Laboratories that run small ultra-high-vacuum chambers need to look inside them, with the eye, a camera, a lamp or a spectrometer. Many chambers have a free DN16 CF port but no room for anything that stands off it. They need a viewport flange that bolts to that port like any blank flange and takes up no more depth. It comes with a protective cap for storage, which fits over either face, touches neither window nor sealing edge, and comes off by hand.

The user fits a new copper gasket, tightens the screws in small steps, pumps down and bakes the chamber slowly. This is repeated whenever the port is opened. Nothing moves in service. The surroundings are a dry, clean laboratory.

| Item | Target or limit |
| --- | --- |
| Volume | 1,500 a year |
| Port's sealing face (ISO 3669) | Recess 21.4 mm; knife edge on 18.3 mm, 0.65 mm under the face, 20° flank |
| Gasket | Copper, 21.25 mm outside, 16 mm inside, 2 mm thick |
| Screws | Six M4 on a 27 mm circle, 7 mm heads, up to 2.5 N m |
| Envelope without cap, as a standard flange | At most 34 mm across and 7.5 mm thick |
| Clear view | The port's full 16 mm bore |
| Window's place | At least 0.5 mm inside both outer faces |
| Pressure | 1 bar outside, 1e-10 mbar inside |
| Window stress from that pressure | At most a quarter of its material's design stress |
| Helium leak | At most 1e-9 mbar l/s |
| Temperature, without cap | −100 to 200 °C |
| Light | 220 to 1,800 nm; at least 90% passed in the visible |
| Force to pull off the cap | 2 to 30 N |

---

**What loads the window, and what loads the steel**

Three loads matter, and they differ greatly in size.

- Air pressure: over a 19.3 mm seal, 0.101 MPa × π/4 × 19.3² = 30 N, always towards the vacuum.
- Bolting: six screws at 2.5 N m give about 6 × 2.5 / (0.2 × 0.004) = 18,750 N. I estimate that the copper needs about 11,500 N to seal.
- Temperature: steel grows about 17 ppm/K. The glasses that pass 220 nm grow far less, silica only 0.5. Over 19 mm and 180 K that is 16.5e-6 × 19 × 180 = 0.06 mm.

The air load is small. The task is to keep the other two out of a brittle disc in 7.5 mm of depth.

**Choosing the glass and how to hold it**

| Choice | Option | Verdict |
| --- | --- | --- |
| Glass | Borosilicate | Nearly opaque below about 300 nm |
| | Sapphire | Reflects 7.7% a face, so passes about 85% |
| | **Fused silica, UV grade** | Reflects 3.5% a face: 0.965² = 93% |
| Holding | Clamped on a rubber seal | Gas permeates the rubber |
| | Tube of graded glasses | Tens of millimetres long |
| | Soldered straight into the flange | 0.028 mm a side falls on a 0.15 mm joint, 19% strain; bolting strain arrives too |
| | **Soldered into a thin steel sleeve** | The sleeve flexes between flange and glass |
| Joint metal | Indium | Melts at 157 °C, below the bake |
| | Silver-copper braze, about 780 °C | Shrinks 0.24 mm onto the glass on cooling, and is hard |
| | **Lead with 2.5% silver, 305 °C** | Shrinks 0.09 mm, and yields |

**Fitting it all between the screw heads and the two faces**

The 7 mm heads on a 27 mm circle reach in to 20 mm diameter, so the air-side pocket is 20 mm. Working inwards, each side loses 0.2 mm clearance, 0.15 mm sleeve wall and 0.15 mm solder gap. That leaves a 19 mm window.

Depth is as tight. Below the sealing face come:

- the recess floor at 1.2 mm
- the pocket's roof at 3.35 mm
- the sleeve's web, from 3.55 to 3.7 mm
- the window, from 3.9 to 6.9 mm
- the air face at 7.45 mm.

The glass is thus 0.55 mm inside the air face, which leaves 0.05 mm for tolerances there and 0.05 mm on the flange's thickness.

The air load sets the glass's 3 mm. At 2.5 mm I estimate 2.2 MPa, a factor of only 3.2 on silica's 7 MPa. At 3 mm it is 2.2 × (2.5/3)² = 1.5 MPa, a factor of 4.6. The room comes from the sleeve's neck and the knife's ledge: with 0.4 mm more on both, the depth limits would allow 2.7 mm of glass at most, and a factor of 3.7.

**A knife edge over a hollow**

The port fixes the seal's shape. When the faces meet, each knife has bitten 2/2 − 0.65 = 0.35 mm into the gasket. The gasket's edge stops at 1.0 mm depth, above the 0.1 mm root radius, which begins at 1.07 mm on the recess wall.

The pocket undercuts the knife, which therefore stands on a ledge with 2.7 mm of steel below its tip. The ledge's smallest shear section, at 19.2 mm diameter, is 2.54 × π × 19.2 = 153 mm². Sealing puts 75 MPa on it. All 18,750 N would put 122 MPa on it, against about 133 MPa at shear yield when cold, but only about 90 MPa at 200 °C, where 304 has lost a third of its yield. So it needs a stronger steel or a lower torque, and then a tightening trial, before the viewport's release. Normally the flange faces meet first and take the excess. A 0.4 mm radius relieves the ledge's root.

**A sleeve that bends so the glass needn't**

Neck, web and cup are one 0.15 mm wall, with over 3 mm free to flex. They stand 0.2 mm clear of the flange all round, so bolting strain has no short way to the glass.

The web carries the air load in bending. Taken as guided at both ends over 1.3 mm, 30 N round its 18.2 mm mean diameter gives 0.34 N·mm per mm, or at most 6 × 0.34 / 0.15² = 91 MPa. A 0.10 mm wall could see about 200 MPa, close to yield at 230. A 0.30 mm wall would be eight times as stiff in bending.

The solder holds only a 1.2 mm band of the rim, beginning 0.9 mm from the vacuum face. The band lies at mid-thickness, so the shrinking sleeve hardly dishes the disc. Shear in it is 30 / (π × 19 × 1.2) = 0.42 MPa.

**Sealing sleeve to flange without trapping gas**

The sleeve's lip, 16.56 mm across, slips into a 16.6 mm bore until a shoulder stops it 0.8 mm in. Air pressure presses that shoulder home, so the weld seals but doesn't carry the air load.

The weld lies on the vacuum side. On the air side it would leave the lip's narrow gap open to the vacuum, as a slow source of gas. Flange and sleeve each offer a thin lip, 0.3 and 0.28 mm wide, level with the floor, and the two melt together without filler. A groove 0.35 mm wide and 0.25 mm deep separates the bead from the knife edge and slows the heat.

**Pieces and how they are made at 1,500 a year**

| Piece | Material | Process | What it asks of the shape |
| --- | --- | --- | --- |
| Flange | Stainless steel 304 | Turned from bar, holes milled | Recess, knife and relief all reached from one side, cut last in one chucking |
| Sleeve | Stainless steel 304, braze band nickel-plated | Turned from heavy tube | Outside first, then the bore from the free end; the thin wall is never gripped |
| Window | Quartz glass (fused silica) | Cut from plate, ground, lapped, polished; rim band metallised | Plain disc with 0.2 mm chamfers |
| Solder ring | Lead-silver | Bought, foil 0.12 × 2 mm | Even gap |
| Cap | LDPE | Injection moulded | 0.9 mm wall, 2 mm in the floor's middle, 1° draft, parting under the lip |

Drawing the sleeve from sheet would suit larger numbers, but an even 0.15 mm sheet doesn't give the thicker lip and shoulder.

The foil ring holds π × 19 × 0.12 × 2 = 14 mm³. The gap, 0.15 mm cold, opens to nearly 0.2 mm at the melt and then takes just that.

**A cap that grips a plain rim**

The flange has no groove to snap into, so a bead inside the cap, 33.4 mm across, stretches over the 33.8 mm rim. The stretch is 1.2%. With about 2.7 mm² of LDPE at 200 MPa, the hoop force is 6.4 N. That presses on the rim with 2π × 6.4 = 40 N and, at a friction of 0.4, lets go at about 16 N. A lip standing out 0.7 mm gives the thumb a hold. Both flange rims are alike, so either face can go down.

A flat floor would lie only 0.55 mm off the glass or 0.65 mm off the knife, and a thumb on its middle could press it onto the glass. So the middle steps outwards by 3 mm, which makes the cap 13.2 mm tall. The step is 22 mm across, wider than the gasket recess, and its wall stands on the flange's face. The middle is 2 mm thick. Taken as a simply supported disc with a firm thumb's 50 N on one point, it gives 0.45 × 50 × 11² / (200 × 2³) = 1.7 mm, and the glass is 3.55 mm away. A trial on each face must confirm this before the cap's release.

**Order of assembly**

1. Lay the window, air face down, in a stepped graphite nest. Add the solder ring and the sleeve. The nest centres both and sets the 0.2 mm web gap.
2. Melt the ring under vacuum without flux, cool slowly, and leak test.
3. Push this cell into the flange from the air side until the shoulder seats.
4. Laser-weld the lips from the vacuum side, with a copper heat sink guarding the solder.
5. Helium test, inspect, and press into the cap.

**Check against the brief**

| Target | Verdict |
| --- | --- |
| Port, gasket, screws | Fit met: 21.4 mm recess round the 21.25 mm gasket, knife on 18.3 mm, 0.65 mm deep with a 20° flank, six 4.4 mm holes on 27 mm. Heads overhang the pocket's 0.15 mm edge break and, by 0.1 mm, the rim. Knife's ledge at 2.5 N m missed in a bake if the faces are held apart: up to 122 MPa against about 90, or 133 cold. To be changed, then tested |
| Envelope | Met: 33.8 mm of 34 mm and 7.45 mm of 7.5 mm |
| Clear view | Drawn at 16.0 mm at the lip, with nothing to spare: tolerance the bore upwards only and gauge it after welding; the weld mustn't swell inwards |
| Window's place | Drawn at 3.9 mm and 0.55 mm, against 0.5 mm. Not yet shown with tolerances: flange, sleeve, nest and glass share 0.05 mm, and their sum must be worked out |
| Window stress | Met by my estimate. The formula for a simply supported plate gives 1.2 MPa. Held by a narrow band, I estimate 1.5 MPa, a factor of 4.6 on silica's 7 MPa, where 4 is asked |
| 1e-10 mbar; helium leak | To be tested; no rubber, and the gap between web and glass opens to the vacuum |
| −100 to 200 °C | Missed by my estimate: about 8 MPa in the glass at the solder, against 7 MPa. Solder life to be tested |
| Light | Met: silica spans the range; 93% in the visible, against 90% |
| Cap force | To be tested; about 16 N |
| Cap on either face | To be tested under a firm thumb; at rest its floor stays 3.55 mm off the glass or 3.65 mm off the knife, and should give about 1.7 mm |
| Volume | Processes suit it; not costed |

The model that follows still lacks two changes, which hold up the viewport's release.

- **Glass at the solder.** I estimate local tension of about 8 MPa near both ends of the temperature range, above the 7 MPa design stress. A window that cracks under vacuum can injure an eye behind it. Work out how much thinner the cup's wall must be beside the solder to bring the glass below 7 MPa, air load included; it will be harder to turn, and the bend into the web must keep its 0.15 mm to carry that load.
- **Knife ledge.** If the faces are held apart, hard tightening can dish the ring, the more so when hot. Find a steel that bears 122 MPa in shear at 200 °C, or ask the buyer for a torque limit of about 1.8 N m, which gives 13,500 N: 88 MPa on the ledge, and still enough to seal.

Besides the checks still open in the table, this proof is owed:

- **Solder life.** The lead yields at every bake, and creeps under the air load at 200 °C. Work out that creep; only repeated bakes with helium tests will show how many it survives.

I accept this weak spot:

- **Cap.** It covers one face at a time; the other relies on its recess and a clean bag.

design.py (build123d, millimetres) builds the pieces and their assembly, and ends with product, the parts list, where each made piece names the folder of its shop programs. Its other words: bodies: what moves as one, the first standing still; joins: how the copies of a body hold; joints: a tree, each at 0 in the pose drawn; holds_by: the pair that keeps a setting, or hand, or load; flexible: thin and springy; stops: copies that meet at the end of a range; order: each copy with the way it comes from, and how far; show: about six seconds of the product at work; comes_out: pulls right out; part_of: the larger machine; yearly: how many are made in a year; spec: the ratings, loads, sizes and flows of such a product.

FILE: design.py
"""Zero-length fused silica viewport on a DN16 CF flange, lying in its cap with the sealing face up."""
from math import radians, tan

from build123d import *


# Flange and its sealing face: ISO 3669, DN16 CF. Depths count from the sealing face.
FLANGE_D = 33.8
FLANGE_T = 7.45
RIM_CHAMFER = 0.3
BOLT_CIRCLE = 27
BOLTS = 6
BOLT_HOLE = 4.4  # for M4 or 8-32
EDGE_BREAK = 0.15
RECESS_D = 21.4  # centres the CF16 copper gasket
KNIFE_D = 18.3
KNIFE_DEPTH = 0.65
FLANK_ANGLE = 20
ROOT_R = 0.1  # where the flank meets the recess wall, below the gasket's corner at full bite
FLOOR_DEPTH = 1.2
FLANK_SLOPE = tan(radians(FLANK_ANGLE))
FLANK_DEPTH = KNIFE_DEPTH + (RECESS_D - KNIFE_D) / 2 * FLANK_SLOPE

# Seal weld: two like lips, of flange and sleeve, stand level with the floor and melt into one bead.
VIEW_D = 16
LIP_W = 0.3
LIP_L = 0.8  # down to the shoulder that stops the sleeve and bears the air's load
LIP_PLAY = 0.04
BEAD_R = 0.2  # the lips are turned square and the weld rounds them; without its ripples
RELIEF_W = 0.35  # a groove round the bead keeps the weld's heat from the knife edge
RELIEF_DEPTH = 0.25
LAND_D = VIEW_D + 2 * LIP_W
BEAD_D = LAND_D + 2 * LIP_W
LIP_D = LAND_D - LIP_PLAY

# Window and braze. The braze holds a band of the rim only, so that the shrinking sleeve doesn't dish the glass.
WINDOW_D = 19
WINDOW_T = 3
WINDOW_DEPTH = 3.9
WINDOW_CHAMFER = 0.2
BRAZE_START = 0.9  # from the vacuum face; beside this bare rim the cup is free to flex
BRAZE_LAP = 1.2
BRAZE_GAP = 0.15

# Sleeve: neck, web and cup are one thin wall that flexes between flange and glass. Depths count from the top of its lip.
SLEEVE_WALL = 0.15
NECK_D = 17
TAPER_L = 0.6  # the bore widens from the lip to the neck
BEND_R = 0.2  # inside the web's two bends
WEB_GAP = 0.2  # the web stays off the glass, and the cup pumps out through this gap
NECK_BORE = NECK_D - 2 * SLEEVE_WALL
BEND_OUTER_R = BEND_R + SLEEVE_WALL
WEB_DEPTH = WINDOW_DEPTH - WEB_GAP - FLOOR_DEPTH
NECK_L = WEB_DEPTH - SLEEVE_WALL
CUP_BORE = WINDOW_D + 2 * BRAZE_GAP
CUP_D = CUP_BORE + 2 * SLEEVE_WALL
SLEEVE_L = WEB_DEPTH + WEB_GAP + BRAZE_START + BRAZE_LAP

SLEEVE_ROOM = 0.2
POCKET_R = 0.4  # at the root of the ledge that bears the gasket's load
SHOULDER_D = NECK_D + 2 * SLEEVE_ROOM
SHOULDER_DEPTH = FLOOR_DEPTH + LIP_L
POCKET_D = CUP_D + 2 * SLEEVE_ROOM
POCKET_DEPTH = FLOOR_DEPTH + NECK_L - SLEEVE_ROOM

# Cap
CAP_H = 9.1  # from the underside of the seat, the floor's outer part
CAP_WALL = 0.9
CAP_PLAY = 0.1  # at the floor
CAP_GRIP = 0.4  # an inner bead stretches by this over the flange's rim and lets go at about 16 N
CAP_BEAD_Z = 5
CAP_BEAD_W = 2.4
CAP_DRAFT = 1
CAP_LIP_D = 37.4
CAP_LIP_T = 1
CAP_LIP_R = 0.5
CAP_MOUTH_R = 0.6  # leads the flange in
CAP_HEEL_R = 0.6
CAP_CORNER_R = 0.3  # at the floor and under the lip
CAP_WELL_D = 22  # the floor's middle steps outwards; wider than the gasket recess, so its wall stands on the flange's face
CAP_WELL_DEPTH = 3  # keeps the floor off glass and knife under a firm thumb
CAP_WELL_T = 2
CAP_BORE = FLANGE_D + CAP_PLAY
CAP_LIP_Z = CAP_H - CAP_LIP_T
CAP_FOOT = CAP_WELL_DEPTH + CAP_WELL_T - CAP_WALL  # the middle stands out this far below the seat's underside
CAP_SEAT = CAP_FOOT + CAP_WALL  # height of the flange's lower face
CAP_LIFT = 15  # the viewport is drawn this far out of the cap


def make_flange():
    """Origin: the middle of the sealing face, which looks up."""
    with BuildPart() as flange:
        with BuildSketch():
            Circle(FLANGE_D / 2)
        extrude(amount=-FLANGE_T)
        chamfer(flange.edges().filter_by(GeomType.CIRCLE), RIM_CHAMFER)
        with BuildSketch(Plane.XZ) as recess:  # gasket recess with the knife edge
            Polygon((0, 0), (0, -FLOOR_DEPTH), (KNIFE_D / 2, -FLOOR_DEPTH), (KNIFE_D / 2, -KNIFE_DEPTH),
                    (RECESS_D / 2, -FLANK_DEPTH), (RECESS_D / 2, 0), align=None)
            fillet(recess.vertices().sort_by_distance((RECESS_D / 2, -FLANK_DEPTH))[0], ROOT_R)
        revolve(axis=Axis.Z, mode=Mode.SUBTRACT)
        with BuildSketch(Plane.XY.offset(-FLOOR_DEPTH)):  # weld relief
            Circle(BEAD_D / 2 + RELIEF_W)
            Circle(BEAD_D / 2, mode=Mode.SUBTRACT)
        extrude(amount=-RELIEF_DEPTH, mode=Mode.SUBTRACT)
        fillet(flange.edges(Select.LAST).group_by(Axis.Z)[-1].sort_by(SortBy.RADIUS)[0], BEAD_R)
        with BuildSketch(Plane.XZ) as pocket:  # pocket on the air side
            Polygon((0, -SHOULDER_DEPTH), (0, -FLANGE_T), (POCKET_D / 2, -FLANGE_T), (POCKET_D / 2, -POCKET_DEPTH),
                    (SHOULDER_D / 2, -POCKET_DEPTH), (SHOULDER_D / 2, -SHOULDER_DEPTH), align=None)
            fillet(pocket.vertices().sort_by_distance((POCKET_D / 2, -POCKET_DEPTH))[0], POCKET_R)
        revolve(axis=Axis.Z, mode=Mode.SUBTRACT)
        chamfer(flange.edges(Select.LAST).sort_by(Axis.Z)[0], EDGE_BREAK)
        Hole(LAND_D / 2)
        with PolarLocations(BOLT_CIRCLE / 2, BOLTS):
            Hole(BOLT_HOLE / 2)
        chamfer(flange.edges(Select.LAST).filter_by(GeomType.CIRCLE), EDGE_BREAK)
    return flange.part


def make_sleeve():
    """Origin: the middle of the weld lip's top. Below it come the shoulder, the neck, the web and the window's cup."""
    with BuildPart() as sleeve:
        with BuildSketch(Plane.XZ) as section:
            bead = (VIEW_D / 2, 0)
            bends = (NECK_BORE / 2, -WEB_DEPTH), (CUP_BORE / 2, -WEB_DEPTH), (CUP_D / 2, -NECK_L), (NECK_D / 2, -NECK_L)
            Polygon(bead, (VIEW_D / 2, -LIP_L), (NECK_BORE / 2, -LIP_L - TAPER_L), *bends[:2],
                    (CUP_BORE / 2, -SLEEVE_L), (CUP_D / 2, -SLEEVE_L), *bends[2:],
                    (NECK_D / 2, -LIP_L), (LIP_D / 2, -LIP_L), (LIP_D / 2, 0), align=None)
            for corner, radius in (bead, BEAD_R), *zip(bends, (BEND_OUTER_R, BEND_R, BEND_OUTER_R, BEND_R)):
                fillet(section.vertices().sort_by_distance(corner)[0], radius)
        revolve(axis=Axis.Z)
    return sleeve.part


def make_window():
    """Origin: the middle of the vacuum face."""
    with BuildPart() as window:
        with BuildSketch():
            Circle(WINDOW_D / 2)
        extrude(amount=-WINDOW_T)
        chamfer(window.edges().filter_by(GeomType.CIRCLE), WINDOW_CHAMFER)
    return window.part


def make_braze_ring():
    """The foil ring as it has flowed between the metallised bands of window and cup. Origin: the middle of its vacuum edge."""
    with BuildPart() as ring:
        with BuildSketch():
            Circle(CUP_BORE / 2)
            Circle(WINDOW_D / 2, mode=Mode.SUBTRACT)
        extrude(amount=-BRAZE_LAP)
    return ring.part


def make_cap():
    """Origin: the middle of the seat's underside, with the stepped floor below. The bore takes the rim of a DN16 CF flange."""
    slope, bore, lip, well = tan(radians(CAP_DRAFT)), CAP_BORE / 2, CAP_LIP_D / 2, CAP_WELL_D / 2
    heel, neck, floor = (bore + CAP_WALL, 0), (bore + CAP_WALL + slope * CAP_LIP_Z, CAP_LIP_Z), (bore, CAP_WALL)
    brim, mouth = (lip - slope * CAP_LIP_T, CAP_H), (bore + slope * (CAP_H - CAP_WALL), CAP_H)
    foot, root = (well + CAP_WALL - slope * CAP_FOOT, -CAP_FOOT), (well + CAP_WALL, 0)
    bottom = (well - slope * CAP_WELL_DEPTH, CAP_WALL - CAP_WELL_DEPTH)
    with BuildPart() as cap:
        with BuildSketch(Plane.XZ) as section:
            Polygon((0, -CAP_FOOT), foot, root, heel, neck, (lip, CAP_LIP_Z), brim, mouth, floor,
                    (well, CAP_WALL), bottom, (0, CAP_WALL - CAP_WELL_DEPTH), align=None)
            for corner, radius in ((foot, CAP_HEEL_R), (root, CAP_CORNER_R), (bottom, CAP_CORNER_R),
                                   (heel, CAP_HEEL_R), (neck, CAP_CORNER_R), (brim, CAP_LIP_R),
                                   (mouth, CAP_MOUTH_R), (floor, CAP_CORNER_R)):
                fillet(section.vertices().sort_by_distance(corner)[0], radius)
            with BuildLine():  # grip bead
                low, high = ((bore + slope * (z - CAP_WALL), z) for z in (CAP_BEAD_Z - CAP_BEAD_W / 2, CAP_BEAD_Z + CAP_BEAD_W / 2))
                ThreePointArc(low, ((FLANGE_D - CAP_GRIP) / 2, CAP_BEAD_Z), high)
                Polyline(high, (bore + CAP_WALL / 2, CAP_BEAD_Z), low)
            make_face()
        revolve(axis=Axis.Z)
    return cap.part


if __name__ == "__main__":
    face = CAP_SEAT + FLANGE_T
    assembly = Compound(children=[
        Location((0, 0, CAP_FOOT)) * make_cap(),  # Cap-1
        Location((0, 0, face)) * make_flange(),  # Flange-1
        Location((0, 0, face - FLOOR_DEPTH)) * make_sleeve(),  # Sleeve-1
        Location((0, 0, face - WINDOW_DEPTH - BRAZE_START)) * make_braze_ring(),  # Braze ring-1
        Location((0, 0, face - WINDOW_DEPTH)) * make_window(),  # Window-1
    ])

VIEWPORT = ["Flange-1", "Sleeve-1", "Braze ring-1", "Window-1"]
product = {
    "name": "DN16 CF fused silica viewport with protective cap",
    "yearly": 1500,
    "part_of": "ultra-high-vacuum chamber",
    "pieces": {
        "Flange": {"folder": "flange", "material": "stainless steel 304", "finish": "stainless steel"},
        "Sleeve": {"folder": "sleeve", "material": "stainless steel 304", "finish": "stainless steel"},
        "Window": {"folder": "window", "material": "quartz glass", "finish": "clear"},
        "Braze ring": {"bought": "solder preform ring Pb97.5Ag2.5, foil 0.12 x 2, melts at 305 C", "material": "lead-silver solder",
                       "finish": "dark grey metal", "grams": 0.12},  # as drawn in the cold gap; the foil holds a third more, to fill the hot gap
        "Cap": {"folder": "cap", "material": "LDPE", "finish": "translucent white plastic", "flexible": True},
    },
    "bodies": {"cap": ["Cap-1"], "viewport": VIEWPORT},  # in use the soft cap is peeled off by its lip
    "joins": [
        ["Braze ring-1", "Sleeve-1", "solder"],  # on the nickel-plated cup, melted under vacuum without flux
        ["Window-1", "Braze ring-1", "solder"],  # on the rim's titanium-nickel-silver band
        ["Sleeve-1", "Flange-1", "weld"],  # pulsed laser, all round from the vacuum side, no filler
    ],
    "joints": [{"name": "uncap", "type": "slide", "on": "cap", "moves": "viewport", "at": [0, 0, CAP_SEAT],
                "axis": [0, 0, 1], "range": [0, CAP_LIFT], "comes_out": True, "holds_by": ["Cap-1", "Flange-1"]}],
    "stops": [{"joint": "uncap", "at": 0, "between": ["Flange-1", "Cap-1"]}],
    "order": [
        # Brazed in a stepped graphite nest: its lower bore takes the window's bare rim, its upper bore the cup,
        # and the cup stands on the step. So BRAZE_GAP and WEB_GAP hold while the solder is molten.
        {"group": "window cell", "steps": [
            {"put": ["Window-1"]},
            {"put": ["Braze ring-1"], "from": [0, 0, 1], "travel": SLEEVE_L},
            {"put": ["Sleeve-1"], "from": [0, 0, 1], "travel": SLEEVE_L}]},
        {"put": ["Flange-1"]},
        {"put": ["@window cell"], "from": [0, 0, -1], "travel": FLANGE_T},
        {"put": ["Cap-1"], "from": [0, 0, -1], "travel": CAP_LIFT},
    ],
    "show": [{"move": {"uncap": CAP_LIFT}, "seconds": 3}, {"move": {"uncap": 0}, "seconds": 3}],
    "spec": {
        "mates": [["Flange-1", "CF16 flange", [0, 0, CAP_SEAT + FLANGE_T], [0, 0, 1]]],
        # The ratings hold with the cap off. The 1 bar acts from the air side only.
        "vacuum": VIEWPORT, "mbar": 1e-10, "bar": 1, "bake_c": 200, "range_c": [-100, 200],
        "loads": [{"on": "Window-1", "newtons": 30, "way": [0, 0, 1]}],  # the atmosphere, over the cup's bore
        "size": [CAP_LIP_D, CAP_LIP_D, CAP_FOOT + CAP_H], "grams": 35,
    },
}
